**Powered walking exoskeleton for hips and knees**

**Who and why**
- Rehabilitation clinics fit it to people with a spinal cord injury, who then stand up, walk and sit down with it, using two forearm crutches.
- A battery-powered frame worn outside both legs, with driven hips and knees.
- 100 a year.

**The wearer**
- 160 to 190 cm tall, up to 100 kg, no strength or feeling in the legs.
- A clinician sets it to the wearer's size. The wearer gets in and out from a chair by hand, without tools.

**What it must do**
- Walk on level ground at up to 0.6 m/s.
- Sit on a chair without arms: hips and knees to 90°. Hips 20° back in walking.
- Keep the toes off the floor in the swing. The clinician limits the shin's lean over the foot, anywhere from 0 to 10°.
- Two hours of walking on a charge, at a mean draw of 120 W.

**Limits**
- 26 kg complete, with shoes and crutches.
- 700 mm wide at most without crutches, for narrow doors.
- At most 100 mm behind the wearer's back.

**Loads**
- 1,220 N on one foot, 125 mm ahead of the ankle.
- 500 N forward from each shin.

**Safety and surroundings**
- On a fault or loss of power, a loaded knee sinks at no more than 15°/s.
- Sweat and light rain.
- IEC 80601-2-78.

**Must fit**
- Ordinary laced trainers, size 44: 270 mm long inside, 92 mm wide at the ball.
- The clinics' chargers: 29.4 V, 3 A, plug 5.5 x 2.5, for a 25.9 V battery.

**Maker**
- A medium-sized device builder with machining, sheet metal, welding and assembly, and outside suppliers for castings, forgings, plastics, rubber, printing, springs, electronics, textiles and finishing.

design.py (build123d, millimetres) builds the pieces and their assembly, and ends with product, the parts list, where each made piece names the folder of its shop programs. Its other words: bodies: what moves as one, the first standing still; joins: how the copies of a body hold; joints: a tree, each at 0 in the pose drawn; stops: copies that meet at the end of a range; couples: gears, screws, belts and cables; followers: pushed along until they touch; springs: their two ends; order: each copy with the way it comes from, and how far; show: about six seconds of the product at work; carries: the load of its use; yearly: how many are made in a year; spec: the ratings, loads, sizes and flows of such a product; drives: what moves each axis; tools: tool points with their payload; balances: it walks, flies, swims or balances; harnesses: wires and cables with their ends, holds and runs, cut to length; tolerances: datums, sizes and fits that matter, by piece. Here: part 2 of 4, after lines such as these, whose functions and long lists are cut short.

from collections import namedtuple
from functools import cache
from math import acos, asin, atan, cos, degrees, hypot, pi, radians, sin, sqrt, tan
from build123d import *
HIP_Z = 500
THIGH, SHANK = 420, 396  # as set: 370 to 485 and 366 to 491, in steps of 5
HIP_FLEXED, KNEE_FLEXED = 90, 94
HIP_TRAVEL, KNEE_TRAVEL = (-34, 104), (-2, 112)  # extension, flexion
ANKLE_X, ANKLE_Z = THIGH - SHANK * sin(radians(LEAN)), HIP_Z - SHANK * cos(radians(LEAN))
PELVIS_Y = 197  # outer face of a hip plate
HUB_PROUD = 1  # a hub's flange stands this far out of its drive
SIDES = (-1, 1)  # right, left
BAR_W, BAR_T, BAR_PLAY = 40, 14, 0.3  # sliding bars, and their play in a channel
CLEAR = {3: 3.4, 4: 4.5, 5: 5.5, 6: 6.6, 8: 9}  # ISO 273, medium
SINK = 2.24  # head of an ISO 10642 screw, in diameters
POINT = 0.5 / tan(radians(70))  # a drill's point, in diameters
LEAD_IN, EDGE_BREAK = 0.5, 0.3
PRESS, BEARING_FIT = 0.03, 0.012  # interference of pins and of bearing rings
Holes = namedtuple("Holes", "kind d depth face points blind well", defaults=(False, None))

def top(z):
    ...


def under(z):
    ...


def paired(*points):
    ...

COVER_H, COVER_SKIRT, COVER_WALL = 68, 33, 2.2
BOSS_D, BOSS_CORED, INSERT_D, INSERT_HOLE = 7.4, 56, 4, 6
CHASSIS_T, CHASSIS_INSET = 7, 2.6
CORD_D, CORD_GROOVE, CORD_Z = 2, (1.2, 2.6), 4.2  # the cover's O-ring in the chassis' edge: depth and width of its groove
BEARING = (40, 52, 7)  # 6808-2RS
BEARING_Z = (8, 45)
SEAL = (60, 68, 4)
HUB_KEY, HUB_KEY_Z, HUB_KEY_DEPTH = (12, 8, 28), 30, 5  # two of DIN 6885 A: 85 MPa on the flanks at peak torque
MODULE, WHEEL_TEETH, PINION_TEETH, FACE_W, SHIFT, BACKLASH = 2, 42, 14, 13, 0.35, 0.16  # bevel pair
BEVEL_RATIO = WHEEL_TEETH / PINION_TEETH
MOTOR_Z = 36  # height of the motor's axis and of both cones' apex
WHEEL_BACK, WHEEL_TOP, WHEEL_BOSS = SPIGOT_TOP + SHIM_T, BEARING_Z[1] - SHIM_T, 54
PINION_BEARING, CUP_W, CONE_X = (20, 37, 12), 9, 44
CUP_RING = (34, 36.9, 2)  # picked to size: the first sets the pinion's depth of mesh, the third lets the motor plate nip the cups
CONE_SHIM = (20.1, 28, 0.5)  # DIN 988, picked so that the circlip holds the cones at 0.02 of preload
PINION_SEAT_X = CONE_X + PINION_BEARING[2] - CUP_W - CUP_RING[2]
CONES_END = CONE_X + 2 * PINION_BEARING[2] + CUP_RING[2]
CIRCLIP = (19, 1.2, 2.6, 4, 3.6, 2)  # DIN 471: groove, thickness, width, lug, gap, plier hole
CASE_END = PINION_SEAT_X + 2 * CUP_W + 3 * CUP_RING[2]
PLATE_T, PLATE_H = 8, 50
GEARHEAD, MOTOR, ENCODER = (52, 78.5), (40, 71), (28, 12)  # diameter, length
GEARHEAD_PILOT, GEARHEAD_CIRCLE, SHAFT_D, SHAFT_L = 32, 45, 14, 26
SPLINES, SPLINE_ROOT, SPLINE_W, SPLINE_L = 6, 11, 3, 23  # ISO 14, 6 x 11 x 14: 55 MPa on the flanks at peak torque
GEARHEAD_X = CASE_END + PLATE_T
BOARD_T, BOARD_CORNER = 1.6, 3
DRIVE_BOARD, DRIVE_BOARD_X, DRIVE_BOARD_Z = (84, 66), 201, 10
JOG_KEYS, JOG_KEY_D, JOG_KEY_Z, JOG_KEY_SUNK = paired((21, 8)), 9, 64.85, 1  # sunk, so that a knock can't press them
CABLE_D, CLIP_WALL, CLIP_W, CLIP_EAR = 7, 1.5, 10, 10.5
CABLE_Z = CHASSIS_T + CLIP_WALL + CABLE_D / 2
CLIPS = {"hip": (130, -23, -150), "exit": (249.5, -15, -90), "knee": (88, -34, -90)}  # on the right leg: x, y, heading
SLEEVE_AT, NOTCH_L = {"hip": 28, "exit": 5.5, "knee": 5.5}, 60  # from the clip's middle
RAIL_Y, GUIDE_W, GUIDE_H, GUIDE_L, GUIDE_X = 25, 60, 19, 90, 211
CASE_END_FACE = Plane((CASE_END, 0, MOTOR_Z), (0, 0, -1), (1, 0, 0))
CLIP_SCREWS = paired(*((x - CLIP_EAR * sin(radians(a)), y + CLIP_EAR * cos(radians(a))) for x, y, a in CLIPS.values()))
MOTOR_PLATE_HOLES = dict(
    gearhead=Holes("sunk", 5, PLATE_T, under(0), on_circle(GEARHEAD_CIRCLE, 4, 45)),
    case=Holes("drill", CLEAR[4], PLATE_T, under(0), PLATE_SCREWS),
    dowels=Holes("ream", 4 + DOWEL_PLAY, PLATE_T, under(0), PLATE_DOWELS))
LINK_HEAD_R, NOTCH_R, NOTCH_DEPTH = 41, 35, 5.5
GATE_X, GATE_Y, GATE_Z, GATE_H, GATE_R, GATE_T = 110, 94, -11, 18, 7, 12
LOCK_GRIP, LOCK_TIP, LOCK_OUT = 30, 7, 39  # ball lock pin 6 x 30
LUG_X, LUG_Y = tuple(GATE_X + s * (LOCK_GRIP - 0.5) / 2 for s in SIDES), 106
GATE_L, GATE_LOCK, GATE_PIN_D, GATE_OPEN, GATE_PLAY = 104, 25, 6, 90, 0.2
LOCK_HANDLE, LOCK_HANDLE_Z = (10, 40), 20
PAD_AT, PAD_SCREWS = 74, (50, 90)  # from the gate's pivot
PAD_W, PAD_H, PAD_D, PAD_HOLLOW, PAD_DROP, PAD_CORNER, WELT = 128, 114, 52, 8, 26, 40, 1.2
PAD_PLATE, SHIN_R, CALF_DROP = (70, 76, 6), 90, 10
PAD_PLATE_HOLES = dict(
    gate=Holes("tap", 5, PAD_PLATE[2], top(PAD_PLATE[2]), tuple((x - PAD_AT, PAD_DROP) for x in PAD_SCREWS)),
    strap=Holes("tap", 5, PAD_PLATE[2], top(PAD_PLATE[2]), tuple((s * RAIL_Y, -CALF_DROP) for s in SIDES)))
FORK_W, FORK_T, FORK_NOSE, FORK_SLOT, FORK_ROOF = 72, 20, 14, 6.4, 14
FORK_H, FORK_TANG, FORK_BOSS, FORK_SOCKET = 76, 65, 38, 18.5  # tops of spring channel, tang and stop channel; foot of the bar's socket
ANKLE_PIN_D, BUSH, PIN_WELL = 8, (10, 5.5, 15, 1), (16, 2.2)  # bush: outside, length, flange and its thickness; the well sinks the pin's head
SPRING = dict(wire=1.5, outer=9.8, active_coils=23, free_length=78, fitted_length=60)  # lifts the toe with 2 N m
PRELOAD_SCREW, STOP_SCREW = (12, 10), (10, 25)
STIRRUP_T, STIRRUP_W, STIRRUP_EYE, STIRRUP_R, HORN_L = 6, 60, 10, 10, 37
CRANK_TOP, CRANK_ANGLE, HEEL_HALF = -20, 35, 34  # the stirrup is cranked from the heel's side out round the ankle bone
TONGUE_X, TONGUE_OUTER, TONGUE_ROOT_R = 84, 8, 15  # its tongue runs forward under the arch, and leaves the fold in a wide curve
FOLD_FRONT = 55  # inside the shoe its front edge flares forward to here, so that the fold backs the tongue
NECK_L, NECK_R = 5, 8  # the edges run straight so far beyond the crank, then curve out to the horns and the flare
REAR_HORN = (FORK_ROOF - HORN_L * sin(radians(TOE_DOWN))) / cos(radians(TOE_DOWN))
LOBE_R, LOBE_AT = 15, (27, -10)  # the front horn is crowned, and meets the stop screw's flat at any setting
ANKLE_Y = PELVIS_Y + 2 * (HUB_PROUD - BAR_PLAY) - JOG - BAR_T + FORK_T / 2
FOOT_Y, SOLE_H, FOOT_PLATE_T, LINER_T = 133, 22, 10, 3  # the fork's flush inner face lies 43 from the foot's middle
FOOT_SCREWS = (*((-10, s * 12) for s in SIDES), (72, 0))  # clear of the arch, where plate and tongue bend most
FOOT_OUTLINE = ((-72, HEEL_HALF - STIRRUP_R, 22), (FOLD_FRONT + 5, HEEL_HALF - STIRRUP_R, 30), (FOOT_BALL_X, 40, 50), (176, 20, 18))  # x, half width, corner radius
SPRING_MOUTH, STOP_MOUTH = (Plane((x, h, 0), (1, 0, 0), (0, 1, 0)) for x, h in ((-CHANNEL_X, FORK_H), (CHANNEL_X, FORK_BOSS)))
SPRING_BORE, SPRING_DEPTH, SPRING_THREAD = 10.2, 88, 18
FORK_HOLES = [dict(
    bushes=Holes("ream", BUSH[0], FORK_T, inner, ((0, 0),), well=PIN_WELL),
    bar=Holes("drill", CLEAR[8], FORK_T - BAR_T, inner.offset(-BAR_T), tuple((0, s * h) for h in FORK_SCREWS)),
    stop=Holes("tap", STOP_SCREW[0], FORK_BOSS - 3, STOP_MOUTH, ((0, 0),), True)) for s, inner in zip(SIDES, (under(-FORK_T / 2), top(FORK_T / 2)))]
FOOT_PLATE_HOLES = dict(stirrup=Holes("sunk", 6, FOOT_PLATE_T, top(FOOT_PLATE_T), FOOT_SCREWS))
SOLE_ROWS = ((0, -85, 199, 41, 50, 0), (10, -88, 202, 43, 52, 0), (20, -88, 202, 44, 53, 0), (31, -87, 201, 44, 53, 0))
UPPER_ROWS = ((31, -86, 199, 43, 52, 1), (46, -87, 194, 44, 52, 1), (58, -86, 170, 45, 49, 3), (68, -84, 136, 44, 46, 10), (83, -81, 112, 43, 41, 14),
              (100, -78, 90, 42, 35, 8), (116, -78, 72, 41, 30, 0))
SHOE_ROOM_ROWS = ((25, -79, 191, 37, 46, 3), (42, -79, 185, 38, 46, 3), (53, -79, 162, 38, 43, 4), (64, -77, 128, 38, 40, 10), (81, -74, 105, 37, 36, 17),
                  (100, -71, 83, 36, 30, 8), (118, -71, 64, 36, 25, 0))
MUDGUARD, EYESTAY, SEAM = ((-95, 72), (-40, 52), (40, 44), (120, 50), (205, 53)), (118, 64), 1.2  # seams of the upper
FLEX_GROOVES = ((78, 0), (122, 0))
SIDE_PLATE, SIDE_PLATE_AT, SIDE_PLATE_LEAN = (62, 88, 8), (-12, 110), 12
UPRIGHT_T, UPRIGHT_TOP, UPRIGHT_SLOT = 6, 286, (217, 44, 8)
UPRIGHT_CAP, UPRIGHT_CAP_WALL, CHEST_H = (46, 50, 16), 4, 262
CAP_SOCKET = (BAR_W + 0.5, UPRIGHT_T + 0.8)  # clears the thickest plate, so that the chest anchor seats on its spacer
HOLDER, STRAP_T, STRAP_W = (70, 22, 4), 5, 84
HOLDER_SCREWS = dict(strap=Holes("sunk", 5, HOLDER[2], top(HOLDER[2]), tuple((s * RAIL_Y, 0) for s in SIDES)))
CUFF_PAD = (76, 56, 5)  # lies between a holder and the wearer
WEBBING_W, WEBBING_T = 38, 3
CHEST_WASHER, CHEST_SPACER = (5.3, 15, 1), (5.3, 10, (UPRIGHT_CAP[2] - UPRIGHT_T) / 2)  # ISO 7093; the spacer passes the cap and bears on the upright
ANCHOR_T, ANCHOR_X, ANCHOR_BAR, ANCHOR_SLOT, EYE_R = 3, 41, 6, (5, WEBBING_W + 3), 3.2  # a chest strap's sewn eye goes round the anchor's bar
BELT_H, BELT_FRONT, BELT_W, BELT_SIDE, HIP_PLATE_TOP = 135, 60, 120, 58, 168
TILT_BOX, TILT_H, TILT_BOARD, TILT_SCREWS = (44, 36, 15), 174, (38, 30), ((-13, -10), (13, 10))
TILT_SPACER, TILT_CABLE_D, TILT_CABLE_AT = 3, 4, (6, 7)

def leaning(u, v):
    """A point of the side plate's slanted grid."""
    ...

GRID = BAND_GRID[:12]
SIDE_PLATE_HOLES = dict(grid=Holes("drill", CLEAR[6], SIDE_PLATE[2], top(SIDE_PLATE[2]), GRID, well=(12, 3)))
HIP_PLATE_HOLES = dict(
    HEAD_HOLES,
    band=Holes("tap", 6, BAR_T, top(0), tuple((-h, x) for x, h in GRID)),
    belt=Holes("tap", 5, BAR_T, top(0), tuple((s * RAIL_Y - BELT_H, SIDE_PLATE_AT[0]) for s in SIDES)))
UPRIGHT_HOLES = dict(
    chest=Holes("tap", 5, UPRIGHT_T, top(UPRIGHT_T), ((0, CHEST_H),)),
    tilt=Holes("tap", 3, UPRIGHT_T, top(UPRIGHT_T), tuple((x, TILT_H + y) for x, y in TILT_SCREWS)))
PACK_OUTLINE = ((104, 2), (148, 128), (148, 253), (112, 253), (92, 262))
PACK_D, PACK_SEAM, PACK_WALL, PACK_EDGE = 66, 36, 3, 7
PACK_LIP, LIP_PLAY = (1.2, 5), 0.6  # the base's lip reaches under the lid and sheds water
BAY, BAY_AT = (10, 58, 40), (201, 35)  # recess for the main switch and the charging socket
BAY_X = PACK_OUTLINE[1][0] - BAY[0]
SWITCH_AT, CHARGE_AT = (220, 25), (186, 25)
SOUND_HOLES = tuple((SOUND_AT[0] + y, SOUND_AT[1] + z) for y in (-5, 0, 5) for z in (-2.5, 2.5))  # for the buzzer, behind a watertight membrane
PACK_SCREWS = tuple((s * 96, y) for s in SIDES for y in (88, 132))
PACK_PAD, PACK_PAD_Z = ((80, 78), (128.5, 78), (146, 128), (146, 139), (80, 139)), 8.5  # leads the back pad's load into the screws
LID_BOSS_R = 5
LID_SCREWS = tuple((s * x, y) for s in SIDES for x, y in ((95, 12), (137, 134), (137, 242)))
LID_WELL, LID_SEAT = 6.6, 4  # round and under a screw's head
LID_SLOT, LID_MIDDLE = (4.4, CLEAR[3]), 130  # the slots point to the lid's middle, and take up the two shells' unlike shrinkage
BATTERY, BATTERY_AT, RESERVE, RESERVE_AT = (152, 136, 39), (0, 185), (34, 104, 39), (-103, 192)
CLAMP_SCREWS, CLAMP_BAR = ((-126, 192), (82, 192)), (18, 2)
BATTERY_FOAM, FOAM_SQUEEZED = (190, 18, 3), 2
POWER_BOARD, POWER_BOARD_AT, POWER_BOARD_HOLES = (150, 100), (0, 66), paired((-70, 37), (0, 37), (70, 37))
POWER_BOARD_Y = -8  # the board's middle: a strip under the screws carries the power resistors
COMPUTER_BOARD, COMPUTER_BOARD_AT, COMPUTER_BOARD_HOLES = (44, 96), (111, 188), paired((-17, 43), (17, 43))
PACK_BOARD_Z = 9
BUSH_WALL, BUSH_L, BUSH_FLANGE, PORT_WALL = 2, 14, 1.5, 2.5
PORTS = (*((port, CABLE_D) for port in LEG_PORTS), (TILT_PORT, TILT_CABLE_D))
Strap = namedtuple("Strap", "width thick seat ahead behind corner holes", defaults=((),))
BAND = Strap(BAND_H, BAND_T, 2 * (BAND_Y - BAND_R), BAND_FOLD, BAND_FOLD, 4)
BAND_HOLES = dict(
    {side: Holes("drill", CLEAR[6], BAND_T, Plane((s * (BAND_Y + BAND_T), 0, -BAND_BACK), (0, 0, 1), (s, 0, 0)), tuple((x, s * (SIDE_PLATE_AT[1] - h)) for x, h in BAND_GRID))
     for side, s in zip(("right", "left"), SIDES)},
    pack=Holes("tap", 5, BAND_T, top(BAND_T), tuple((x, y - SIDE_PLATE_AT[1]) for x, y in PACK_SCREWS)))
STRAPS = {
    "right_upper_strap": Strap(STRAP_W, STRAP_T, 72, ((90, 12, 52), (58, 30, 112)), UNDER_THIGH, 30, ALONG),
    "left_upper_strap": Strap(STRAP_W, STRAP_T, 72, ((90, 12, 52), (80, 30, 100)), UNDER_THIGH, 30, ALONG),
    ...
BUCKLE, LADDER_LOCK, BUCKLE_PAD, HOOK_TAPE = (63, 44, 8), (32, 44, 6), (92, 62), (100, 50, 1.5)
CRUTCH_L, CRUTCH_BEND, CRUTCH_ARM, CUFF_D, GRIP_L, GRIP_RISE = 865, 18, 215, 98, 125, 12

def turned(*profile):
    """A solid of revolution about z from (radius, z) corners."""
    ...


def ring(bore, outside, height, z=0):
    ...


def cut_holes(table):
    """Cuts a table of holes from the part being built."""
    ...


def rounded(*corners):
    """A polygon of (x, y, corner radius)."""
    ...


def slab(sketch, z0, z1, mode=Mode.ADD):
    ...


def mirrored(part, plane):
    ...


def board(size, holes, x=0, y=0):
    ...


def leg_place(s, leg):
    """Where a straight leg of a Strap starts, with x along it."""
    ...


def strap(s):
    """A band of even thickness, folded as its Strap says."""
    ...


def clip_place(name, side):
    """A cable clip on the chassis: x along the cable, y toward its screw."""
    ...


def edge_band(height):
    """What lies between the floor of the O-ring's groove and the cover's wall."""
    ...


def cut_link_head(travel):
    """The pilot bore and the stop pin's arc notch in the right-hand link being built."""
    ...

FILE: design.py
def pin_profile(d, grip, head, height, groove, clip):
    """A headed pin along -z with the groove of a DIN 6799 clip."""
    r, end = d / 2, -grip - clip - 2
    return ((r - LEAD_IN, end), (r, end + LEAD_IN), (r, -grip - clip - 0.1), (groove / 2, -grip - clip - 0.1), (groove / 2, -grip), (r, -grip),
            (r, 0), (head / 2, 0), (head / 2, 2 * height / 3), (head / 2 - height / 3, height))


GATE_PIN = (GATE_PIN_D + PRESS, LUG_X[1] - LUG_X[0], 15, 3, 5, 0.7)
ANKLE_PIN = (ANKLE_PIN_D, FORK_T - PIN_WELL[1] + 2 * BUSH[3], 15, 1, 6, 0.7)


def headed_pin(sizes):
    profile = pin_profile(*sizes)
    return turned((0, profile[0][1]), *profile, (0, profile[-1][1]))


def make_gate_pin():
    return headed_pin(GATE_PIN)


def make_pad_plate(holes=PAD_PLATE_HOLES):
    with BuildPart() as plate:
        with BuildSketch():
            RectangleRounded(*PAD_PLATE[:2], 8)
        extrude(amount=PAD_PLATE[2])
        cut_holes(holes)
    return plate.part


def make_knee_pad():
    """A skinned foam cushion: flat in front (y = 0), hollowed behind for the shin."""
    with BuildPart() as pad:
        with BuildSketch(Plane.XZ):
            RectangleRounded(PAD_W, PAD_H, PAD_CORNER)
        extrude(amount=PAD_D)
        fillet(pad.edges().group_by(Axis.Y)[0] + pad.edges().group_by(Axis.Y)[-1], 17)
        with BuildSketch(Plane.XZ.offset(PAD_D / 2)):  # the seam's welt
            RectangleRounded(PAD_W + 2 * WELT, PAD_H + 2 * WELT, PAD_CORNER + WELT)
        extrude(amount=2 * WELT, both=True, taper=35)
        with Locations((0, PAD_HOLLOW - PAD_D - SHIN_R, 0)):
            Cylinder(SHIN_R, PAD_H, mode=Mode.SUBTRACT)
    return pad.part


# ================================================================ ankle and foot
def make_right_ankle_fork(holes=FORK_HOLES[0]):
    """The shank bar lies flush in a socket on the wearer's side."""
    half, socket = FORK_W / 2, (BAR_W + BAR_PLAY) / 2
    with BuildPart() as fork:
        slab(rounded((-half, -6, 4), (-FORK_NOSE, -FORK_NOSE, 14), (FORK_NOSE, -FORK_NOSE, 14), (half, -6, 4), (half, FORK_BOSS, 1), (14, FORK_BOSS, 5.5), (14, FORK_TANG, 6),
                     (-socket, FORK_TANG, 5.5), (-socket, FORK_H, 1), (-half, FORK_H, 1)), -FORK_T / 2, FORK_T / 2)
        with BuildSketch(top(-FORK_T / 2)):
            with Locations((0, FORK_SOCKET)):
                RectangleRounded(2 * socket, FORK_H, 5.5, align=(Align.CENTER, Align.MIN))
        extrude(amount=BAR_T, mode=Mode.SUBTRACT)
        if holes:
            with Locations((0, FORK_ROOF, 0)):
                Box(FORK_W, FORK_H, FORK_SLOT, align=(Align.CENTER, Align.MAX, Align.CENTER), mode=Mode.SUBTRACT)
            thread, bore = PRELOAD_SCREW[0] / 2, SPRING_BORE / 2
            with Locations(SPRING_MOUTH):
                add(turned((0, 0), (thread, 0), (thread, -SPRING_THREAD), (bore, -SPRING_THREAD), (bore, -SPRING_DEPTH), (0, -SPRING_DEPTH - POINT * SPRING_BORE)), mode=Mode.SUBTRACT)
        cut_holes(holes)
    return fork.part


def make_left_ankle_fork(holes=FORK_HOLES[0]):
    return mirrored(make_right_ankle_fork(holes), Plane.XY)


def make_ankle_pin():
    return headed_pin(ANKLE_PIN)


def make_ankle_spring():
    return ring(SPRING["outer"] - 2 * SPRING["wire"], SPRING["outer"], SPRING["fitted_length"])


CRANK_MID_R = STIRRUP_R + STIRRUP_T / 2
CRANK_RUN = (ANKLE_Y - FOOT_Y - HEEL_HALF - STIRRUP_T / 2 - 2 * CRANK_MID_R * (1 - cos(radians(CRANK_ANGLE)))) / sin(radians(CRANK_ANGLE))
CRANK_END = CRANK_TOP - 2 * CRANK_MID_R * sin(radians(CRANK_ANGLE)) - CRANK_RUN * cos(radians(CRANK_ANGLE))
STIRRUP_FOLDS = ((CRANK_ANGLE, STIRRUP_R, CRANK_RUN), (-CRANK_ANGLE, STIRRUP_R, ANKLE_Z + CRANK_END - SOLE_H - STIRRUP_R), (90, STIRRUP_R, STIRRUP_T))
STIRRUP_SOLE = Plane((0, SOLE_H - STIRRUP_T - ANKLE_Z, ANKLE_Y - FOOT_Y + STIRRUP_T / 2), (1, 0, 0), (0, -1, 0))
STIRRUP_HOLES = dict(
    pin=Holes("ream", ANKLE_PIN_D - PRESS, STIRRUP_T, under(0), ((0, 0),)),
    plate=Holes("tap", 6, STIRRUP_T, STIRRUP_SOLE, FOOT_SCREWS))


def stirrup_head():
    """The eye with its two horns: the spring's ball bears on the rear one, the stop screw on the front one."""
    half = STIRRUP_W / 2
    with BuildSketch() as outline:
        with Locations(LOBE_AT):
            Circle(LOBE_R)
        with Locations((0, REAR_HORN)):
            Rectangle(2 * HORN_L, LOBE_R, align=(Align.CENTER, Align.MIN), mode=Mode.INTERSECT)
        front = ((half, CRANK_TOP, 0), (half, CRANK_TOP + NECK_L, NECK_R), (HORN_L, LOBE_AT[1], 0), (HORN_L, REAR_HORN, 0))
        add(rounded(*front, *((-x, y, r) for x, y, r in front[::-1])))
        Circle(STIRRUP_EYE)
        for corner in ((-STIRRUP_EYE, REAR_HORN, 0), (STIRRUP_EYE, REAR_HORN, 0), (LOBE_AT[0] - LOBE_R + 2.5, REAR_HORN, 0)):
            fillet(outline.vertices().sort_by_distance(corner)[0], 2)
    return outline.sketch


def stirrup_tongue():
    """What lies flat under the foot plate; y runs inward from the foot's middle."""
    half, fold = STIRRUP_W / 2, STIRRUP_R - HEEL_HALF
    return rounded((-half, fold, 0), (FOLD_FRONT, fold, 0), (FOLD_FRONT, -TONGUE_OUTER, TONGUE_ROOT_R), (TONGUE_X, -TONGUE_OUTER, 10), (TONGUE_X, -fold, 20), (-half, -fold, 6))


def stirrup_waist():
    """What the front edge leaves free above its flare; x runs down the heel's side from the crank, y forward."""
    half, side = STIRRUP_W / 2, STIRRUP_FOLDS[1][2]
    return rounded((CRANK_END, half, 0), (NECK_L, half, NECK_R), (side, FOLD_FRONT, 0), (side, TONGUE_X, 0), (CRANK_END, TONGUE_X, 0))


def make_left_stirrup():
    band = Strap(STIRRUP_W / 2 + FOLD_FRONT, STIRRUP_T, STIRRUP_T, STIRRUP_FOLDS, (), 1)
    at = Pos(0, CRANK_TOP + band.seat / 2) * Rot(0, 0, -90)
    with BuildPart() as stirrup:
        add(Pos(FOLD_FRONT - band.width / 2, 0) * at * strap(band))
        extrude(at * leg_place(band, 2) * stirrup_waist(), HEEL_HALF, both=True, mode=Mode.SUBTRACT)
        slab(stirrup_head(), 0, STIRRUP_T)
        extrude(STIRRUP_SOLE * stirrup_tongue(), STIRRUP_T, dir=(0, 1, 0))
        cut_holes(STIRRUP_HOLES)
    return stirrup.part


def make_right_stirrup():
    return mirrored(make_left_stirrup(), top(STIRRUP_T / 2))


def foot_outline():
    return rounded(*FOOT_OUTLINE, *((x, -y, r) for x, y, r in FOOT_OUTLINE[::-1]))


def make_foot_plate(holes=FOOT_PLATE_HOLES):
    with BuildPart() as plate:
        slab(foot_outline(), 0, FOOT_PLATE_T)
        cut_holes(holes)
    return plate.part


def make_liner():
    with BuildPart() as liner:
        slab(foot_outline(), 0, LINER_T)
    return liner.part


# ================================================================ pelvis
def side_plate_corners(radius):
    w, h, _ = SIDE_PLATE
    return [(*leaning(u * w / 2, v * h / 2), radius) for u, v in ((-1, 1), (-1, -1), (1, -1), (1, 1))]


def make_right_hip_plate(holes=HIP_PLATE_HOLES):
    rear_low = side_plate_corners(6)[1]
    rear_top, front_top = ((*leaning(s * SIDE_PLATE[0] / 2, HIP_PLATE_TOP - SIDE_PLATE_AT[1]), 6) for s in SIDES)
    with BuildPart() as plate:
        with BuildSketch() as outline:
            add(rounded(*((-h, x, r) for x, h, r in (rear_top, rear_low, (-20, 0, 0), (20, 0, 0), front_top))))
            Circle(LINK_HEAD_R)
            fillet(outline.vertices().filter_by_position(Axis.X, -LINK_HEAD_R, -1), 12)
        extrude(amount=-BAR_T)
        cut_link_head([-end for end in HIP_TRAVEL[::-1]])
        cut_holes(holes)
    return plate.part


def make_left_hip_plate(holes=HIP_PLATE_HOLES):
    return mirrored(make_right_hip_plate(holes), Plane.XZ)


def make_right_side_plate(holes=SIDE_PLATE_HOLES):
    with BuildPart() as plate:
        slab(rounded(*side_plate_corners(6)), 0, SIDE_PLATE[2])
        cut_holes(holes)
    return plate.part


def make_left_side_plate(holes=SIDE_PLATE_HOLES):
    return mirrored(make_right_side_plate(holes), Plane.XZ)


def make_upright(holes=UPRIGHT_HOLES):
    half, (slot_h, slot_l, slot_w) = BAR_W / 2, UPRIGHT_SLOT
    with BuildPart() as upright:
        with BuildSketch():
            add(rounded(*side_plate_corners(6), (half, 166, 8), (half, UPRIGHT_TOP, 3), (-half, UPRIGHT_TOP, 3), (-half, 166, 8)))
            with Locations((0, slot_h)):
                SlotOverall(slot_l, slot_w, rotation=90, mode=Mode.SUBTRACT)
            with Locations(*GRID):
                Circle(CLEAR[6] / 2, mode=Mode.SUBTRACT)
        extrude(amount=UPRIGHT_T)
        cut_holes(holes)
    return upright.part


def make_upright_cap():
    w, h, t = UPRIGHT_CAP
    with BuildPart() as cap:
        with Locations((0, UPRIGHT_CAP_WALL, 0)):
            Box(w, h, t, align=(Align.CENTER, Align.MAX, Align.CENTER))
        fillet(cap.edges().filter_by_position(Axis.Y, -h / 2, h), 4)
        Box(CAP_SOCKET[0], h, CAP_SOCKET[1], align=(Align.CENTER, Align.MAX, Align.CENTER), mode=Mode.SUBTRACT)
        with Locations((0, CHEST_H - UPRIGHT_TOP)):
            Hole(CHEST_SPACER[1] / 2 + 0.1)
    return cap.part


def make_pelvic_band():
    with BuildPart() as band:
        add(strap(BAND))
        cut_holes(BAND_HOLES)
    return band.part


def make_strap_holder(holes=HOLDER_SCREWS):
    with BuildPart() as holder:
        with BuildSketch():
            SlotOverall(*HOLDER[:2])
        extrude(amount=HOLDER[2])
        cut_holes(holes)
    return holder.part


def make_chest_anchor():
    end, half, slot = ANCHOR_X + ANCHOR_BAR / 2, ANCHOR_SLOT[1] / 2 + 5, ANCHOR_X - (ANCHOR_BAR + ANCHOR_SLOT[0]) / 2
    with BuildPart() as anchor:
        with BuildSketch():
            add(rounded((-9, -8, 6), (slot - 6, -half, 6), (end, -half, 4), (end, half, 4), (slot - 6, half, 6), (-9, 8, 6)))
            Circle(CLEAR[5] / 2, mode=Mode.SUBTRACT)
            with Locations((slot, 0)):
                RectangleRounded(*ANCHOR_SLOT, 1.5, mode=Mode.SUBTRACT)
        extrude(amount=ANCHOR_T)
    return anchor.part


def make_tilt_box():
    w, h, t = TILT_BOX
    with BuildPart() as box:
        with BuildSketch():
            RectangleRounded(w, h, 5)
        extrude(amount=t)
        fillet(box.edges().group_by(Axis.Z)[-1], 2.5)
        with BuildSketch():
            RectangleRounded(w - 4, h - 4, 3)
        extrude(amount=t - 2, mode=Mode.SUBTRACT)
        with BuildSketch(top(TILT_SPACER + BOARD_T)):
            with Locations(*TILT_SCREWS):
                Circle(3.2)
        extrude(amount=t - 1 - TILT_SPACER - BOARD_T)
        with Locations(*TILT_SCREWS):
            Hole(CLEAR[3] / 2)
        with BuildSketch(Plane.YZ.offset(-w / 2)):  # the cable is pushed through a slit into its eye
            with Locations(TILT_CABLE_AT):
                Circle(TILT_CABLE_D / 2)
                Rectangle(TILT_CABLE_D - 1, t, align=(Align.CENTER, Align.MAX))
        extrude(amount=3, mode=Mode.SUBTRACT)
    return box.part


def make_tilt_board():
    return board(TILT_BOARD, TILT_SCREWS)


# ================================================================ pack
def pack_body(inset):
    with BuildPart() as body:
        with BuildSketch(top(inset)):
            add(rounded(*((x, y, 12) for x, y in PACK_OUTLINE), *((-x, y, 12) for x, y in PACK_OUTLINE[::-1])))
            if inset:
                offset(amount=-inset)
        extrude(amount=PACK_D - 2 * inset)
        fillet(body.edges().group_by(Axis.Z)[0] + body.edges().group_by(Axis.Z)[-1], PACK_EDGE - inset)
        with BuildSketch(Plane.YZ.offset(BAY_X - inset)):
            with Locations(BAY_AT):
                RectangleRounded(BAY[1] + 2 * inset, BAY[2] + 2 * inset, 3 + inset)
        extrude(amount=2 * BAY[0], mode=Mode.SUBTRACT)
    return body.part


def pack_half(keep):
    with BuildPart() as half:
        add(pack_body(0))
        add(pack_body(PACK_WALL), mode=Mode.SUBTRACT)
        with BuildSketch(top(PACK_WALL / 2)):
            with Locations(*LID_SCREWS):
                Circle(LID_BOSS_R)
        extrude(amount=PACK_D - PACK_WALL)
        for port, d in PORTS:
            with Locations(port):
                Cylinder(d / 2 + BUSH_WALL + PORT_WALL, BUSH_L, align=(Align.CENTER, Align.CENTER, Align.MAX))
                Hole(d / 2 + BUSH_WALL, BUSH_L)
        split(bisect_by=top(PACK_SEAM), keep=keep)
    return half.part


def pack_lip():
    """Runs round inside the seam from boss to boss, on a ledge of the base's wall."""
    thick, height = PACK_LIP
    with BuildPart() as lip:
        for inset, rise in ((PACK_WALL / 2, -PACK_WALL), (PACK_WALL + LIP_PLAY, height)):
            extrude(section(pack_body(inset), top(PACK_SEAM), mode=Mode.PRIVATE), rise, dir=(0, 0, 1))
        add(pack_body(PACK_WALL + LIP_PLAY + thick), mode=Mode.SUBTRACT)
        with BuildSketch(top(PACK_SEAM)):
            with Locations(*LID_SCREWS):
                Circle(LID_BOSS_R + LIP_PLAY)
        extrude(amount=height, mode=Mode.SUBTRACT)
        for port, d in PORTS:
            with Locations(port):
                Box(d + 2 * (BUSH_WALL + PORT_WALL + LIP_PLAY), 4 * height, 2 * BUSH_L, mode=Mode.SUBTRACT)
    return lip.part


def shifted(points, by):
    return tuple((x + by[0], y + by[1]) for x, y in points)


PACK_BOARD_SCREWS = shifted(POWER_BOARD_HOLES, POWER_BOARD_AT) + shifted(COMPUTER_BOARD_HOLES, COMPUTER_BOARD_AT)
CLAMP_Z = PACK_WALL + BATTERY[2] + FOAM_SQUEEZED
PACK_INSERTS = [(x, y, z) for points, z in ((PACK_BOARD_SCREWS, PACK_BOARD_Z), (CLAMP_SCREWS, CLAMP_Z), (LID_SCREWS, PACK_SEAM)) for x, y in points]


def make_pack_base():
    with BuildPart() as base:
        add(pack_half(Keep.BOTTOM))
        add(pack_lip())
        with BuildSketch(top(PACK_WALL)):  # the batteries' cradles
            for (w, h, _), at in ((BATTERY, BATTERY_AT), (RESERVE, RESERVE_AT)):
                with Locations(at):
                    RectangleRounded(w + 5, h + 5, 2)
                    Rectangle(w + 1, h + 1, mode=Mode.SUBTRACT)
        extrude(amount=14)
        for points, z in ((PACK_BOARD_SCREWS, PACK_BOARD_Z), (CLAMP_SCREWS, CLAMP_Z)):
            with BuildSketch(top(PACK_WALL)):
                with Locations(*points):
                    Circle(4.5 if z > PACK_BOARD_Z else 3.7)
            extrude(amount=z - PACK_WALL)
        for s in SIDES:
            slab(rounded(*((s * x, y, 0) for x, y in PACK_PAD)), PACK_WALL, PACK_PAD_Z)
        with Locations(*PACK_INSERTS):
            Hole(INSERT_D / 2, INSERT_HOLE)
        with Locations(*PACK_SCREWS):
            Hole(CLEAR[5] / 2, PACK_PAD_Z)
        for at, d in ((SWITCH_AT, 7.2), (CHARGE_AT, 8.2), *((at, 2.5) for at in SOUND_HOLES)):
            with Locations(Plane((BAY_X, *at), z_dir=(1, 0, 0))):
                Hole(d / 2, PACK_WALL)
    return base.part


def make_pack_lid():
    with BuildPart() as lid:
        add(pack_half(Keep.TOP))
        with Locations(*((x, y, PACK_D) for x, y in LID_SCREWS)):
            Hole(LID_WELL / 2, PACK_D - PACK_SEAM - LID_SEAT)
        with BuildSketch(top(PACK_SEAM)):
            for x, y in LID_SCREWS:
                with Locations((x, y)):
                    SlotOverall(*LID_SLOT, rotation=degrees(atan((y - LID_MIDDLE) / x)))
        extrude(amount=LID_SEAT, mode=Mode.SUBTRACT)
    return lid.part


def make_battery_clamp():
    (x0, y), (x1, _) = CLAMP_SCREWS
    with BuildPart() as clamp:
        with BuildSketch():
            with Locations(((x0 + x1) / 2, y)):
                RectangleRounded(x1 - x0 + 12, CLAMP_BAR[0], 4)
            with Locations(*CLAMP_SCREWS):
                Circle(CLEAR[3] / 2, mode=Mode.SUBTRACT)
        extrude(amount=CLAMP_BAR[1])
    return clamp.part


def make_power_board():
    return board(POWER_BOARD, POWER_BOARD_HOLES, y=POWER_BOARD_Y)


def make_computer_board():
    return board(COMPUTER_BOARD, COMPUTER_BOARD_HOLES)


# ================================================================ straps and pads
def make_right_upper_strap():
    """Its outside is loop fabric, on which the hook tape of the long end closes."""
    return strap(STRAPS["right_upper_strap"])


def make_left_upper_strap():
    return strap(STRAPS["left_upper_strap"])


def make_right_lower_strap():
    return strap(STRAPS["right_lower_strap"])


def make_left_lower_strap():
    return strap(STRAPS["left_lower_strap"])


def make_right_belt_flap():
    """Lies over the left flap on hook-and-loop tape; less overlap lets the belt out by up to 200."""
    return strap(STRAPS["right_belt_flap"])


def make_left_belt_flap():
    return strap(STRAPS["left_belt_flap"])


def make_waist_strap():
    return strap(STRAPS["waist_strap"])


def make_right_chest_strap():
    return strap(STRAPS["right_chest_strap"])


def make_left_chest_strap():
    return strap(STRAPS["left_chest_strap"])


def make_calf_strap():
    return strap(STRAPS["calf_strap"])


def make_strap_tail():
    """Webbing on the long end of a lower thigh strap, which threads its buckle."""
    return strap(STRAPS["strap_tail"])


def make_cuff_pad():
    """Sewn on along one edge, so that it lifts for the holder's screws."""
    return tile(*CUFF_PAD, 8)


def make_bay_flap():
    return strap(STRAPS["bay_flap"])


def make_back_pad():
    return strap(STRAPS["back_pad"])


def make_band_pad():
    return strap(STRAPS["band_pad"])


def make_lap_strap():
    return strap(STRAPS["lap_strap"])


def make_buckle_pad():
    with BuildPart() as pad:
        with BuildSketch():
            RectangleRounded(*BUCKLE_PAD, 22)
        extrude(amount=STRAP_T)
    return pad.part


# ================================================================ bought parts
def screw(standard, d, length):
    """ISO4762 cap, ISO7380 button, ISO10642 countersunk or ISO4026 set screw, its shank along -z."""
    r = d / 2
    with BuildPart() as part:
        add(turned((0, -length), (0.78 * r, -length), (r, 0.22 * r - length), (r, 0), (0, 0)))
        if standard == "ISO4762":
            head, height, key = {3: 5.5, 4: 7, 5: 8.5, 6: 10}[d] / 2, d, {3: 2.5, 4: 3, 5: 4, 6: 5}[d]
            add(turned((0, 0), (head, 0), (head, 0.9 * d), (head - 0.1 * d, d), (0, d)))
        elif standard == "ISO7380":
            head, height, key = {3: 5.7, 4: 7.6, 5: 9.5, 6: 10.5, 8: 14}[d] / 2, 0.55 * d, {3: 2, 4: 2.5, 5: 3, 6: 4, 8: 5}[d]
            with BuildSketch(Plane.XZ):
                with BuildLine():
                    Polyline((0.42 * d, height), (0, height), (0, 0), (head, 0), (head, 0.08 * d))
                    RadiusArc((0.42 * d, height), (head, 0.08 * d), d)
                make_face()
            revolve(axis=Axis.Z)
        elif standard == "ISO10642":
            height, key = 0, {3: 2, 4: 2.5, 5: 3, 6: 4}[d]
            add(turned((0, 0), (SINK * r, 0), (r, r - SINK * r), (0, r - SINK * r)))
        else:
            height, key = 0, r
        with BuildSketch(top(height)):
            RegularPolygon(key / 2, 6, major_radius=False)
        extrude(amount=-0.4 * d, mode=Mode.SUBTRACT)
    return part.part


def dowel(d, length):
    r, c = d / 2, d / 10
    return turned((0, 0), (r - c, 0), (r, c), (r, length - c), (r - c, length), (0, length))


def parallel_key(width, height, length):
    with BuildPart() as key:
        with BuildSketch():
            SlotOverall(length, width)
        extrude(amount=height)
    return key.part


def bearing_rings(bore, outside, width):
    wall = 0.7 * (outside - bore) / 2
    return ring(bore, bore + wall, width), ring(outside - wall, outside, width)


def taper_rings(bore, outside, width):
    """Cone and cup, from the cone's back face."""
    r, rim = bore / 2, outside / 2
    return (turned((r, 0), (r + 5, 0), (r + 5, width - CUP_W), (r + 3, width), (r, width)),
            turned((rim - 1.5, width - CUP_W), (rim, width - CUP_W), (rim, width), (rim - 3.5, width)))


def spline_section(play=0):
    with BuildSketch() as splined:
        with PolarLocations(0, SPLINES):
            Rectangle(SHAFT_D, SPLINE_W - play, align=(Align.MIN, Align.CENTER))
        Circle((SHAFT_D - play) / 2, mode=Mode.INTERSECT)
        Circle((SPLINE_ROOT - play) / 2)
    return splined.sketch


def make_cover_seal():
    """Drawn as it lies squeezed"""
    return edge_band(CORD_D)


def open_clip(groove, outside, thick, gap):
    with BuildPart() as clip:
        add(ring(groove, outside, thick))
        Box(outside, gap, 4 * thick, align=(Align.MIN, Align.CENTER, Align.CENTER), mode=Mode.SUBTRACT)
    return clip.part


def make_pinion_circlip():
    groove, thick, width, lug, gap, hole = CIRCLIP
    inner, across = groove / 2, (gap + lug) / 2
    down = sqrt((inner + lug - hole) ** 2 - across ** 2)
    with BuildPart() as clip:
        with BuildSketch() as flat:
            with Locations((0, 0.2 * width)):
                Circle(inner + 0.8 * width)
            with Locations((-across, -0.6 * inner), (across, -0.6 * inner)):
                Rectangle(lug, inner + lug, align=(Align.CENTER, Align.MAX))
            Circle(inner + lug, mode=Mode.INTERSECT)
            Circle(inner, mode=Mode.SUBTRACT)
            Rectangle(gap, inner + 2 * lug, align=(Align.CENTER, Align.MAX), mode=Mode.SUBTRACT)
            fillet(flat.vertices(), 0.15 * width)
            with Locations((-across, -down), (across, -down)):
                Circle(hole / 2, mode=Mode.SUBTRACT)
        extrude(amount=thick)
    return clip.part


def make_lip_seal():
    bore, outside, width = (v / 2 for v in SEAL)
    return turned((outside, 0), (outside, 2 * width), (outside - 1, 2 * width), (outside - 1, 1), (bore + 1.5, 1), (bore + 0.8, 3.2), (bore, 3), (bore, 2.4), (bore + 0.8, 0))


def cone_point(teeth, mate, height, inward=0):
    """(radius, distance from the apex) of a point so high over the pitch cone at the heel, or so far in along the face."""
    cone, shrink = atan(teeth / mate), 1 - inward / (MODULE * hypot(teeth, mate) / 2)
    return (MODULE * teeth / 2 + height * cos(cone)) * shrink, (MODULE * mate / 2 - height * sin(cone)) * shrink

def cut_bevel_teeth(teeth, mate, shift, first):
    """Involute gaps on the back cone, run toward the apex at the origin; the spiral is drawn straight"""
    cone, pressure = atan(teeth / mate), radians(20)
    pitch = MODULE * teeth / 2 / cos(cone)
    base, root, tip = pitch * cos(pressure), pitch - (1.2 - shift) * MODULE, pitch + (1.6 + shift) * MODULE
    gap = (MODULE * (pi / 2 - 2 * shift * tan(pressure)) + BACKLASH / 2) / 2 / pitch - (tan(pressure) - pressure)
    flank = []
    for r in (root + (tip - root) * k / 5 for k in range(6)):
        roll = acos(min(base / r, 1))
        half = gap + tan(roll) - roll
        flank.append((r * cos(half) - pitch, r * sin(half)))
    sections = []
    for inward in (-1, FACE_W + 1):
        shrink = 1 - inward / (MODULE * hypot(teeth, mate) / 2)
        a, b = ([Vector(x, s * y * shrink, z) for h, y in flank for x, z in [cone_point(teeth, mate, h, inward)]] for s in SIDES)
        sections.append(Wire([Edge.make_spline(a), Edge.make_line(a[-1], b[-1]), Edge.make_spline(b[::-1]), Edge.make_line(b[0], a[0])]))
    with PolarLocations(0, teeth, first):
        add(Solid.make_loft(sections, ruled=True), mode=Mode.SUBTRACT)


def make_bevel_wheel():
    at = lambda height, inward=0: cone_point(WHEEL_TEETH, PINION_TEETH, height, inward)
    bore, back, front, tip = BEARING[0] / 2, MOTOR_Z - WHEEL_BACK, MOTOR_Z - WHEEL_TOP, (1 - SHIFT) * MODULE
    with BuildPart() as wheel:
        add(turned((bore, back), (at(-6)[0], back), at(tip), at(tip, FACE_W), at(-4, FACE_W), (WHEEL_BOSS / 2, at(-4, FACE_W)[1]), (WHEEL_BOSS / 2, front), (bore, front)))
        cut_bevel_teeth(WHEEL_TEETH, PINION_TEETH, -SHIFT, 0)
        Box(2 * (bore + 3.3), HUB_KEY[0], 4 * back, mode=Mode.SUBTRACT)
    return wheel.part


def make_bevel_pinion():
    at = lambda height, inward=0: cone_point(PINION_TEETH, WHEEL_TEETH, height, inward)
    shank, tip, flank = (PINION_BEARING[0] + BEARING_FIT) / 2, (1 + SHIFT) * MODULE, CONES_END + CONE_SHIM[2] + CIRCLIP[1]
    groove, end, floor = flank - CIRCLIP[1] - 0.1, flank + 1.8, GEARHEAD_X - SHAFT_L - 1
    with BuildPart() as pinion:
        add(turned((0, at(-2, FACE_W)[1]), at(-2, FACE_W), at(tip, FACE_W), at(tip), at(-2), (at(-2)[0], CONE_X), (shank, CONE_X),
                   (shank, groove), (CIRCLIP[0] / 2, groove), (CIRCLIP[0] / 2, flank), (shank, flank), (shank, end - LEAD_IN), (shank - LEAD_IN, end),
                   (SHAFT_D / 2 + LEAD_IN, end), (SPLINE_ROOT / 2 - LEAD_IN, end - 1), (0, end - 1)))
        cut_bevel_teeth(PINION_TEETH, WHEEL_TEETH, SHIFT, 180 / PINION_TEETH)
        slab(spline_section(), floor, end, Mode.SUBTRACT)
    return pinion.part


def make_gear_motor():
    """Planetary gearhead, motor and encoder along z from the gearhead's face."""
    (gear_d, gear_l), (motor_d, motor_l), (tail_d, tail_l) = GEARHEAD, MOTOR, ENCODER
    g, m, back = gear_d / 2, motor_d / 2, gear_l + motor_l
    with BuildPart() as unit:
        add(turned((0, 10), (SHAFT_D / 2 + 0.03, 10), (SHAFT_D / 2 + 0.03, -3), (GEARHEAD_PILOT / 2 - 0.01, -3), (GEARHEAD_PILOT / 2 - 0.01, 0), (g, 0),
                   (g, 22), (g - 0.4, 22.4), (g, 22.8), (g, gear_l - 12), (g - 0.4, gear_l - 11.6), (g, gear_l - 11.2), (g, gear_l - 3), (g - 3, gear_l), (m, gear_l),
                   (m, back - 1), (m - 1, back), (tail_d / 2, back), (tail_d / 2, back + tail_l), (0, back + tail_l)))
        with Locations(*MOTOR_PLATE_HOLES["gearhead"].points):
            Hole(2.5, 10)
    return unit.part


def make_gear_motor_shaft():
    with BuildPart() as shaft:
        slab(spline_section(0.02), -SHAFT_L, SPLINE_L - SHAFT_L)
        add(turned((0, -SHAFT_L), (SHAFT_D / 2 - LEAD_IN, -SHAFT_L), (SHAFT_D, SHAFT_D / 2 + LEAD_IN - SHAFT_L), (SHAFT_D, 0), (0, 0)), mode=Mode.INTERSECT)
        add(ring(0, SHAFT_D, 10 + SHAFT_L - SPLINE_L, SPLINE_L - SHAFT_L))
    return shaft.part


def make_cable_clip():
    r = CABLE_D / 2
    with BuildPart() as clip:
        with BuildSketch(Plane.YZ):
            Rectangle(CLIP_EAR + 4.5, 2 * CLIP_WALL, align=Align.MIN)
            with Locations((0, r + CLIP_WALL)):
                Circle(r + CLIP_WALL)
                Circle(r, mode=Mode.SUBTRACT)
        extrude(amount=CLIP_W / 2, both=True)
        with Locations((0, CLIP_EAR)):
            Hole(CLEAR[4] / 2)
    return clip.part


def cable_bush(d):
    r, neck, tip = d / 2, d / 2 + BUSH_WALL, -BUSH_L - 2
    return turned((r, tip), (neck + BUSH_FLANGE, tip), (neck + BUSH_FLANGE, -BUSH_L), (neck, -BUSH_L), (neck, 0), (neck + BUSH_FLANGE, 0), (neck + BUSH_FLANGE, 2), (r + 1, 6), (r, 6))


def make_lock_pin():
    """Two balls catch under the lower lug until the button is pressed; they are drawn let in"""
    r, end = GATE_PIN_D / 2 - 0.03, -LOCK_GRIP - LOCK_TIP
    crown = LOCK_HANDLE_Z + 6
    with BuildPart() as pin:
        add(turned((0, end), (r - 0.9, end), (r, end + 0.9), (r, 0), (6, 0), (6, crown), (3, crown), (3, crown + 3.5), (0, crown + 3.5)))
        with Locations(Plane.YZ.offset(-LOCK_HANDLE[1] / 2) * Pos(0, LOCK_HANDLE_Z)):
            add(dowel(*LOCK_HANDLE))
    return pin.part


def make_jog_key():
    r, roof, face = JOG_KEY_D / 2, COVER_H - COVER_WALL - JOG_KEY_Z, COVER_H - JOG_KEY_SUNK - JOG_KEY_Z
    return turned((0, 0), (2, 0), (2, roof - 0.8), (r + 2.5, roof - 0.8), (r + 2.5, roof), (r, roof), (r, face - 0.4), (r - 0.4, face), (0, face))


def tile(length, width, thick, corner):
    with BuildPart() as part:
        with BuildSketch():
            RectangleRounded(length, width, corner)
        extrude(amount=thick)
    return part.part


def battery(size):
    with BuildPart() as pack:
        Box(*size, align=(Align.CENTER, Align.CENTER, Align.MIN))
        fillet(pack.edges().filter_by(Axis.Y), 6)
    return pack.part


def make_main_switch():
    return turned((0, -16), (3, -16), (3, -8), (3.5, -8), (3.5, 0), (6.5, 0), (6.5, 2), (4.5, 2), (4.5, 5), (0, 5))


def make_charging_socket():
    return turned((0, -14), (3.3, -14), (3.3, -8), (4, -8), (4, 0), (5.5, 0), (5.5, 2), (2.8, 2), (2.8, -7), (1.25, -7), (1.25, 1), (0, 1))


def panel_nut(d):
    with BuildPart() as nut:
        with BuildSketch():
            RegularPolygon(d / 2 + 1.5, 6, major_radius=False)
            Circle(d / 2, mode=Mode.SUBTRACT)
        extrude(amount=-2)
    return nut.part


def make_buckle():
    length, width, thick = BUCKLE
    with BuildPart() as buckle:
        with BuildSketch():
            RectangleRounded(length, width, 5)
            with Locations(*paired((-2, width / 2 + 7))):
                Circle(12, mode=Mode.SUBTRACT)
        extrude(amount=thick)
        chamfer(buckle.edges().group_by(Axis.Z)[-1], 1.2)
        with Locations((-26, 0), (18, 0), (26, 0)):
            Box(4, WEBBING_W + 1, 4 * thick, mode=Mode.SUBTRACT)
        with Locations((11, 0, thick)):
            Box(1, width, 3, mode=Mode.SUBTRACT)
    return buckle.part


def make_ladder_lock():
    with BuildPart() as lock:
        add(tile(*LADDER_LOCK, 4))
        with Locations((-8, 0), (8, 0)):
            Box(5, WEBBING_W + 1, 4 * LADDER_LOCK[2], mode=Mode.SUBTRACT)
    return lock.part


def shoe_loft(rows):
    outlines = []
    for z, heel, toe, rear, ball, spread in rows:
        half = [(heel + 12, 0.62 * rear), (heel + 45, 0.97 * rear), ((heel + toe) / 2 - 12, rear), (toe - 0.28 * (toe - heel), ball), (toe - 0.07 * (toe - heel), 0.62 * ball)]
        points = [(heel, 0), *((x, -y - spread * share) for (x, y), share in zip(half, (0.2, 1, 1, 0.3, 0))), (toe, 0), *half[::-1]]
        outlines.append(Wire([Edge.make_spline([Vector(x, y, z) for x, y in points], periodic=True, parameters=[0, 1, 2.2, 4.4, 6.6, 8.4, 9.6, 10.8, 12.6, 14.8, 17, 18.2, 19.2])]))
    return Solid.make_loft(outlines)


def under_tread(lift):
    """What lies under a sneaker's tread, whose toe springs up."""
    with BuildPart() as floor:
        with BuildSketch(Plane.XZ):
            with BuildLine():
                Polyline((210, 24 + lift), (210, -9), (-99, -9), (-99, lift), (95, lift))
                TangentArc((95, lift), (210, 24 + lift), tangent=(1, 0))
            make_face()
        extrude(amount=70, both=True)
    return floor.part


def tread_room():
    """The rubber tread wraps up over the toe."""
    with BuildPart() as room:
        add(under_tread(4))
        with BuildSketch(Plane.YZ.offset(194)):
            RectangleRounded(36, 60, 8)
        extrude(amount=14)
    return room.part


def make_shoe_tread():
    with BuildPart() as tread:
        add(shoe_loft(SOLE_ROWS))
        add(tread_room(), mode=Mode.INTERSECT)
        add(under_tread(-0.5), mode=Mode.SUBTRACT)
        with Locations(*FLEX_GROOVES):
            Box(4, 120, 6, mode=Mode.SUBTRACT)
    return tread.part


def make_shoe_sole():
    with BuildPart() as sole:
        add(shoe_loft(SOLE_ROWS))
        add(tread_room(), mode=Mode.SUBTRACT)
        with BuildSketch(*(Plane.XZ.offset(s * 49) for s in SIDES)):  # the heel cushion's windows
            with Locations((-14, 14)):
                SlotOverall(96, 14)
                SlotOverall(78, 6, mode=Mode.SUBTRACT)
        extrude(amount=8, both=True, mode=Mode.SUBTRACT)
        with BuildSketch(top(SOLE_H)):
            add(foot_outline())
            offset(amount=2)
        extrude(amount=10, mode=Mode.SUBTRACT)
        with BuildSketch(top(SOLE_H - STIRRUP_T - 1)):  # the footbed gives under the stirrup
            Rectangle(STIRRUP_W + 2, 2 * (HEEL_HALF + STIRRUP_T))
            Rectangle(FOLD_FRONT + 1, 2 * (HEEL_HALF + STIRRUP_T), align=(Align.MIN, Align.CENTER))
            Rectangle(TONGUE_X + 1, 2 * (HEEL_HALF - STIRRUP_R), align=(Align.MIN, Align.CENTER))
        extrude(amount=20, mode=Mode.SUBTRACT)
    return sole.part


def laced_tongue():
    """The padded tongue with the laces across it; x runs down the instep."""
    with BuildPart() as tongue:
        with BuildSketch(Plane.YZ):
            with BuildLine():
                ThreePointArc((-26, -8), (0, 0), (26, -8))
                ThreePointArc((26, -8), (0, 5), (-26, -8))
            make_face()
        extrude(amount=56, both=True)
        with BuildSketch():
            RectangleRounded(108, 48, 14)
        extrude(amount=20, both=True, mode=Mode.INTERSECT)
        for k in range(6):
            x, skew = 13 * k - 24, 4 * (-1) ** k
            lace = Edge.make_three_point_arc((x - skew, -23, -4), (x, 0, 6), (x + skew, 23, -4))
            sweep(Face(Wire.make_circle(2.2, Plane(lace @ 0, z_dir=lace % 0))), lace)
    return tongue.part


def shoe_seams():
    """The edges of the mudguard and of the eyestay round the laces."""
    with BuildPart() as seams:
        with BuildSketch(Plane.XZ):
            with BuildLine():
                low, high = (Spline(*((x, z + lift) for x, z in MUDGUARD)) for lift in (0, SEAM))
                Line(low @ 0, high @ 0)
                Line(low @ 1, high @ 1)
            make_face()
        extrude(amount=70, both=True)
        with BuildSketch(top(62)):
            SlotCenterPoint((0, 0), (EYESTAY[0], 0), EYESTAY[1])
            SlotCenterPoint((0, 0), (EYESTAY[0], 0), EYESTAY[1] - 2 * SEAM, mode=Mode.SUBTRACT)
            Rectangle(100, 100, mode=Mode.SUBTRACT)
            split(bisect_by=Plane.YZ)
        extrude(amount=60)
        add(shoe_loft([(z, heel + SEAM, toe - 2 * SEAM, rear - SEAM, ball - SEAM, spread) for z, heel, toe, rear, ball, spread in UPPER_ROWS]), mode=Mode.SUBTRACT)
    return seams.part


@cache
def make_right_shoe_upper():
    with BuildPart() as upper:
        add(shoe_loft(UPPER_ROWS))
        add(shoe_seams(), mode=Mode.SUBTRACT)
        add(shoe_loft(SHOE_ROOM_ROWS), mode=Mode.SUBTRACT)
        with BuildSketch(Plane.XZ):  # the collar dips under the ankle
            with BuildLine():
                Spline((-95, 108), (-64, 103), (-34, 76), (0, 72), (32, 78), (62, 106), (67, 125))
                Polyline((67, 125), (-95, 125), (-95, 108))
            make_face()
        extrude(amount=70, both=True, mode=Mode.SUBTRACT)
        add(Pos(101, 0, 95) * Rot(0, 36, 0) * laced_tongue())
    return upper.part


def make_left_shoe_upper():
    return mirrored(make_right_shoe_upper(), Plane.XZ)


CRUTCH_KNEE = Pos(0, 0, CRUTCH_L) * Rot(0, -CRUTCH_BEND, 0)
GRIP = Pos(0, 0, CRUTCH_L) * Rot(0, 90 - GRIP_RISE, 0)


def make_crutch_tip():
    return turned((0, 0), (15, 0), (17, 3), (17, 10), (13, 28), (12, 42), (9.5, 42), (9.5, 12), (0, 12))


def make_crutch_shaft():
    """Two telescoped tubes."""
    return turned((8, 12), (9.5, 12), (9.5, 400), (12.5, 400), (12.5, 422), (11.5, 424), (11.5, CRUTCH_L - 30), (10, CRUTCH_L - 30), (10, 430), (8, 430))


def make_crutch_handle():
    with BuildPart() as handle:
        with Locations((0, 0, CRUTCH_L)):
            add(turned((11.5, -62), (14, -62), (16, 0), (0, 0), (0, -30), (11.5, -30)))
            Sphere(17)
        with Locations(CRUTCH_KNEE):
            add(turned((0, 0), (15.5, 0), (13.5, 70), (11.5, 71), (11.5, 160), (13.5, 161), (13.5, CRUTCH_ARM - 18), (10, CRUTCH_ARM - 16), (10, CRUTCH_ARM), (0, CRUTCH_ARM)))
        with Locations(CRUTCH_KNEE * Pos(0, 0, CRUTCH_ARM)):
            Sphere(17)
        with Locations(GRIP):
            add(turned((0, -19), (10, -19), (13, 0), (14, 25), (17, 65), (15, GRIP_L - 22), (20, GRIP_L - 8), (19, GRIP_L), (0, GRIP_L)))
    return handle.part


def make_crutch_cuff():
    """An open ring about z, hinged on the handle's knuckle at the origin."""
    r = CUFF_D / 2
    with BuildPart() as cuff:
        with Locations((r + 14, 0, 0)):
            add(ring(CUFF_D - 8, CUFF_D, 56, -28))
        with BuildSketch(Plane.XZ):
            Polygon((0, -27), (CUFF_D + 13.3, -8), (CUFF_D + 13.3, 16), (0, 26), align=None)
        extrude(amount=CUFF_D, both=True, mode=Mode.INTERSECT)
        with Locations((CUFF_D + 14, 0, 0)):
            Box(30, 18, 60, mode=Mode.SUBTRACT)
        Sphere(17, mode=Mode.SUBTRACT)
    return cuff.part


def make_crutch_reflector():
    return turned((0, 0), (10, 0), (9, 2), (0, 2))


# ================================================================ places
def facing(side, x, y, z, along=(1, 0, 0)):
    """A frame on that side of the body whose z points outward."""
    return Plane((x, side * y, z), along, (0, side, 0)).location


def spot(place, x=0, y=0, z=0):
    return [round(v, 3) for v in (place * Pos(x, y, z)).position]


def way(place, x=0, y=0, z=0):
    return [round(v, 5) for v in (place * Pos(x, y, z)).position - place.position]


def each(places, *within):
    """Every place of each list within every place of the one before."""
    for inner in within:
        places = [a * b for a in places for b in (inner if isinstance(inner, list) else [inner])]
    return places


FLIP, DOWN, UP = Rot(180, 0, 0), (0, 0, -1), (0, 0, 1)
THIGH_Y = PELVIS_Y + HUB_PROUD
KNEE_Y = THIGH_Y - BAR_PLAY + HUB_PROUD
HIPS = [facing(s, 0, THIGH_Y, HIP_Z) for s in SIDES]
KNEES = [facing(s, THIGH, KNEE_Y, HIP_Z, (ANKLE_X - THIGH, 0, ANKLE_Z - HIP_Z)) for s in SIDES]
UNITS = HIPS + KNEES
HUB_ANGLES = [s * HIP_FLEXED for s in SIDES] + [-s * KNEE_FLEXED for s in SIDES]
HUBS = [unit * Rot(0, 0, a) for unit, a in zip(UNITS, HUB_ANGLES)]
HEADS = each(HUBS, Pos(0, 0, -HUB_PROUD))
MOTOR_PLATES = each(UNITS, CASE_END_FACE.location)
MOTORS = each(MOTOR_PLATES, Pos(0, 0, PLATE_T))
SHAFTS = [motor * Rot(0, 0, BEVEL_RATIO * a) for motor, a in zip(MOTORS, HUB_ANGLES)]
PINIONS = each(SHAFTS, Pos(0, 0, -GEARHEAD_X))
HUB_BEARINGS = each(UNITS, [Pos(0, 0, z) for z in BEARING_Z])
PINION_BEARINGS = each(MOTOR_PLATES, [Pos(0, 0, CONE_X - CASE_END), Pos(0, 0, CONES_END - CASE_END) * FLIP])
CUP_RINGS = each(MOTOR_PLATES, [Pos(0, 0, PINION_SEAT_X + k * (CUP_W + CUP_RING[2]) - CASE_END) for k in range(3)])
SHANK_BARS = each(KNEES, Pos(0, 0, -BAR_PLAY))
DRIVE_BOARDS = each(UNITS, Pos(DRIVE_BOARD_X, 0, DRIVE_BOARD_Z))
GUIDES = each(UNITS, Pos(GUIDE_X, 0, 0))
CLIP_PLACES = [(knee if name == "knee" else hip) * clip_place(name, s) for s, hip, knee in zip(SIDES, HIPS, KNEES) for name in CLIPS]
SLEEVES = [CLIP_PLACES[3 * k + i] * Pos(0, 0, CABLE_Z - CHASSIS_T) * Rot(0, -90 * s, 0) * Pos(0, 0, SLEEVE_AT[name]) for k, s in enumerate(SIDES) for i, name in enumerate(CLIPS)]
# one chassis serves all four joints; set screws blank the holes that a joint doesn't use
SPARE_CLIP_HOLES = [[unit * Pos(at) for at in CLIP_SCREWS if all(((unit * Pos(*at, CHASSIS_T)).position - (clip * Pos(0, CLIP_EAR)).position).length > 1 for clip in CLIP_PLACES)]
                    for unit in UNITS]
GATES = [knee * Plane((GATE_X, -s * GATE_Y, GATE_Z), DOWN, (-s, 0, 0)).location for s, knee in zip(SIDES, KNEES)]
GATE_PINS, LOCK_PINS = ([knee * Plane((LUG_X[0], -s * y, GATE_Z), (0, -s, 0), (-1, 0, 0)).location for s, knee in zip(SIDES, KNEES)] for y in (GATE_Y, GATE_Y - GATE_LOCK))
PAD_FRONT = GATE_R - GATE_T - PAD_PLATE[2]
PADS = [gate * Pos(PAD_AT, PAD_FRONT, -s * PAD_DROP) for s, gate in zip(SIDES, GATES)]
PAD_PLATES = [pad * Plane((0, PAD_PLATE[2] * (s > 0), 0), (1, 0, 0), (0, -s, 0)).location for s, pad in zip(SIDES, PADS)]
CALF_SEATS = [pad * Plane((0, PAD_PLATE[2], -s * CALF_DROP), (1, 0, 0), (0, 1, 0)).location for s, pad in zip(SIDES, PADS)]
CALF_HOLDERS = each(CALF_SEATS, Pos(0, 0, WEBBING_T - 0.5))
ANKLES = [Pos(ANKLE_X, s * ANKLE_Y, ANKLE_Z) * Plane.XZ.location for s in SIDES]
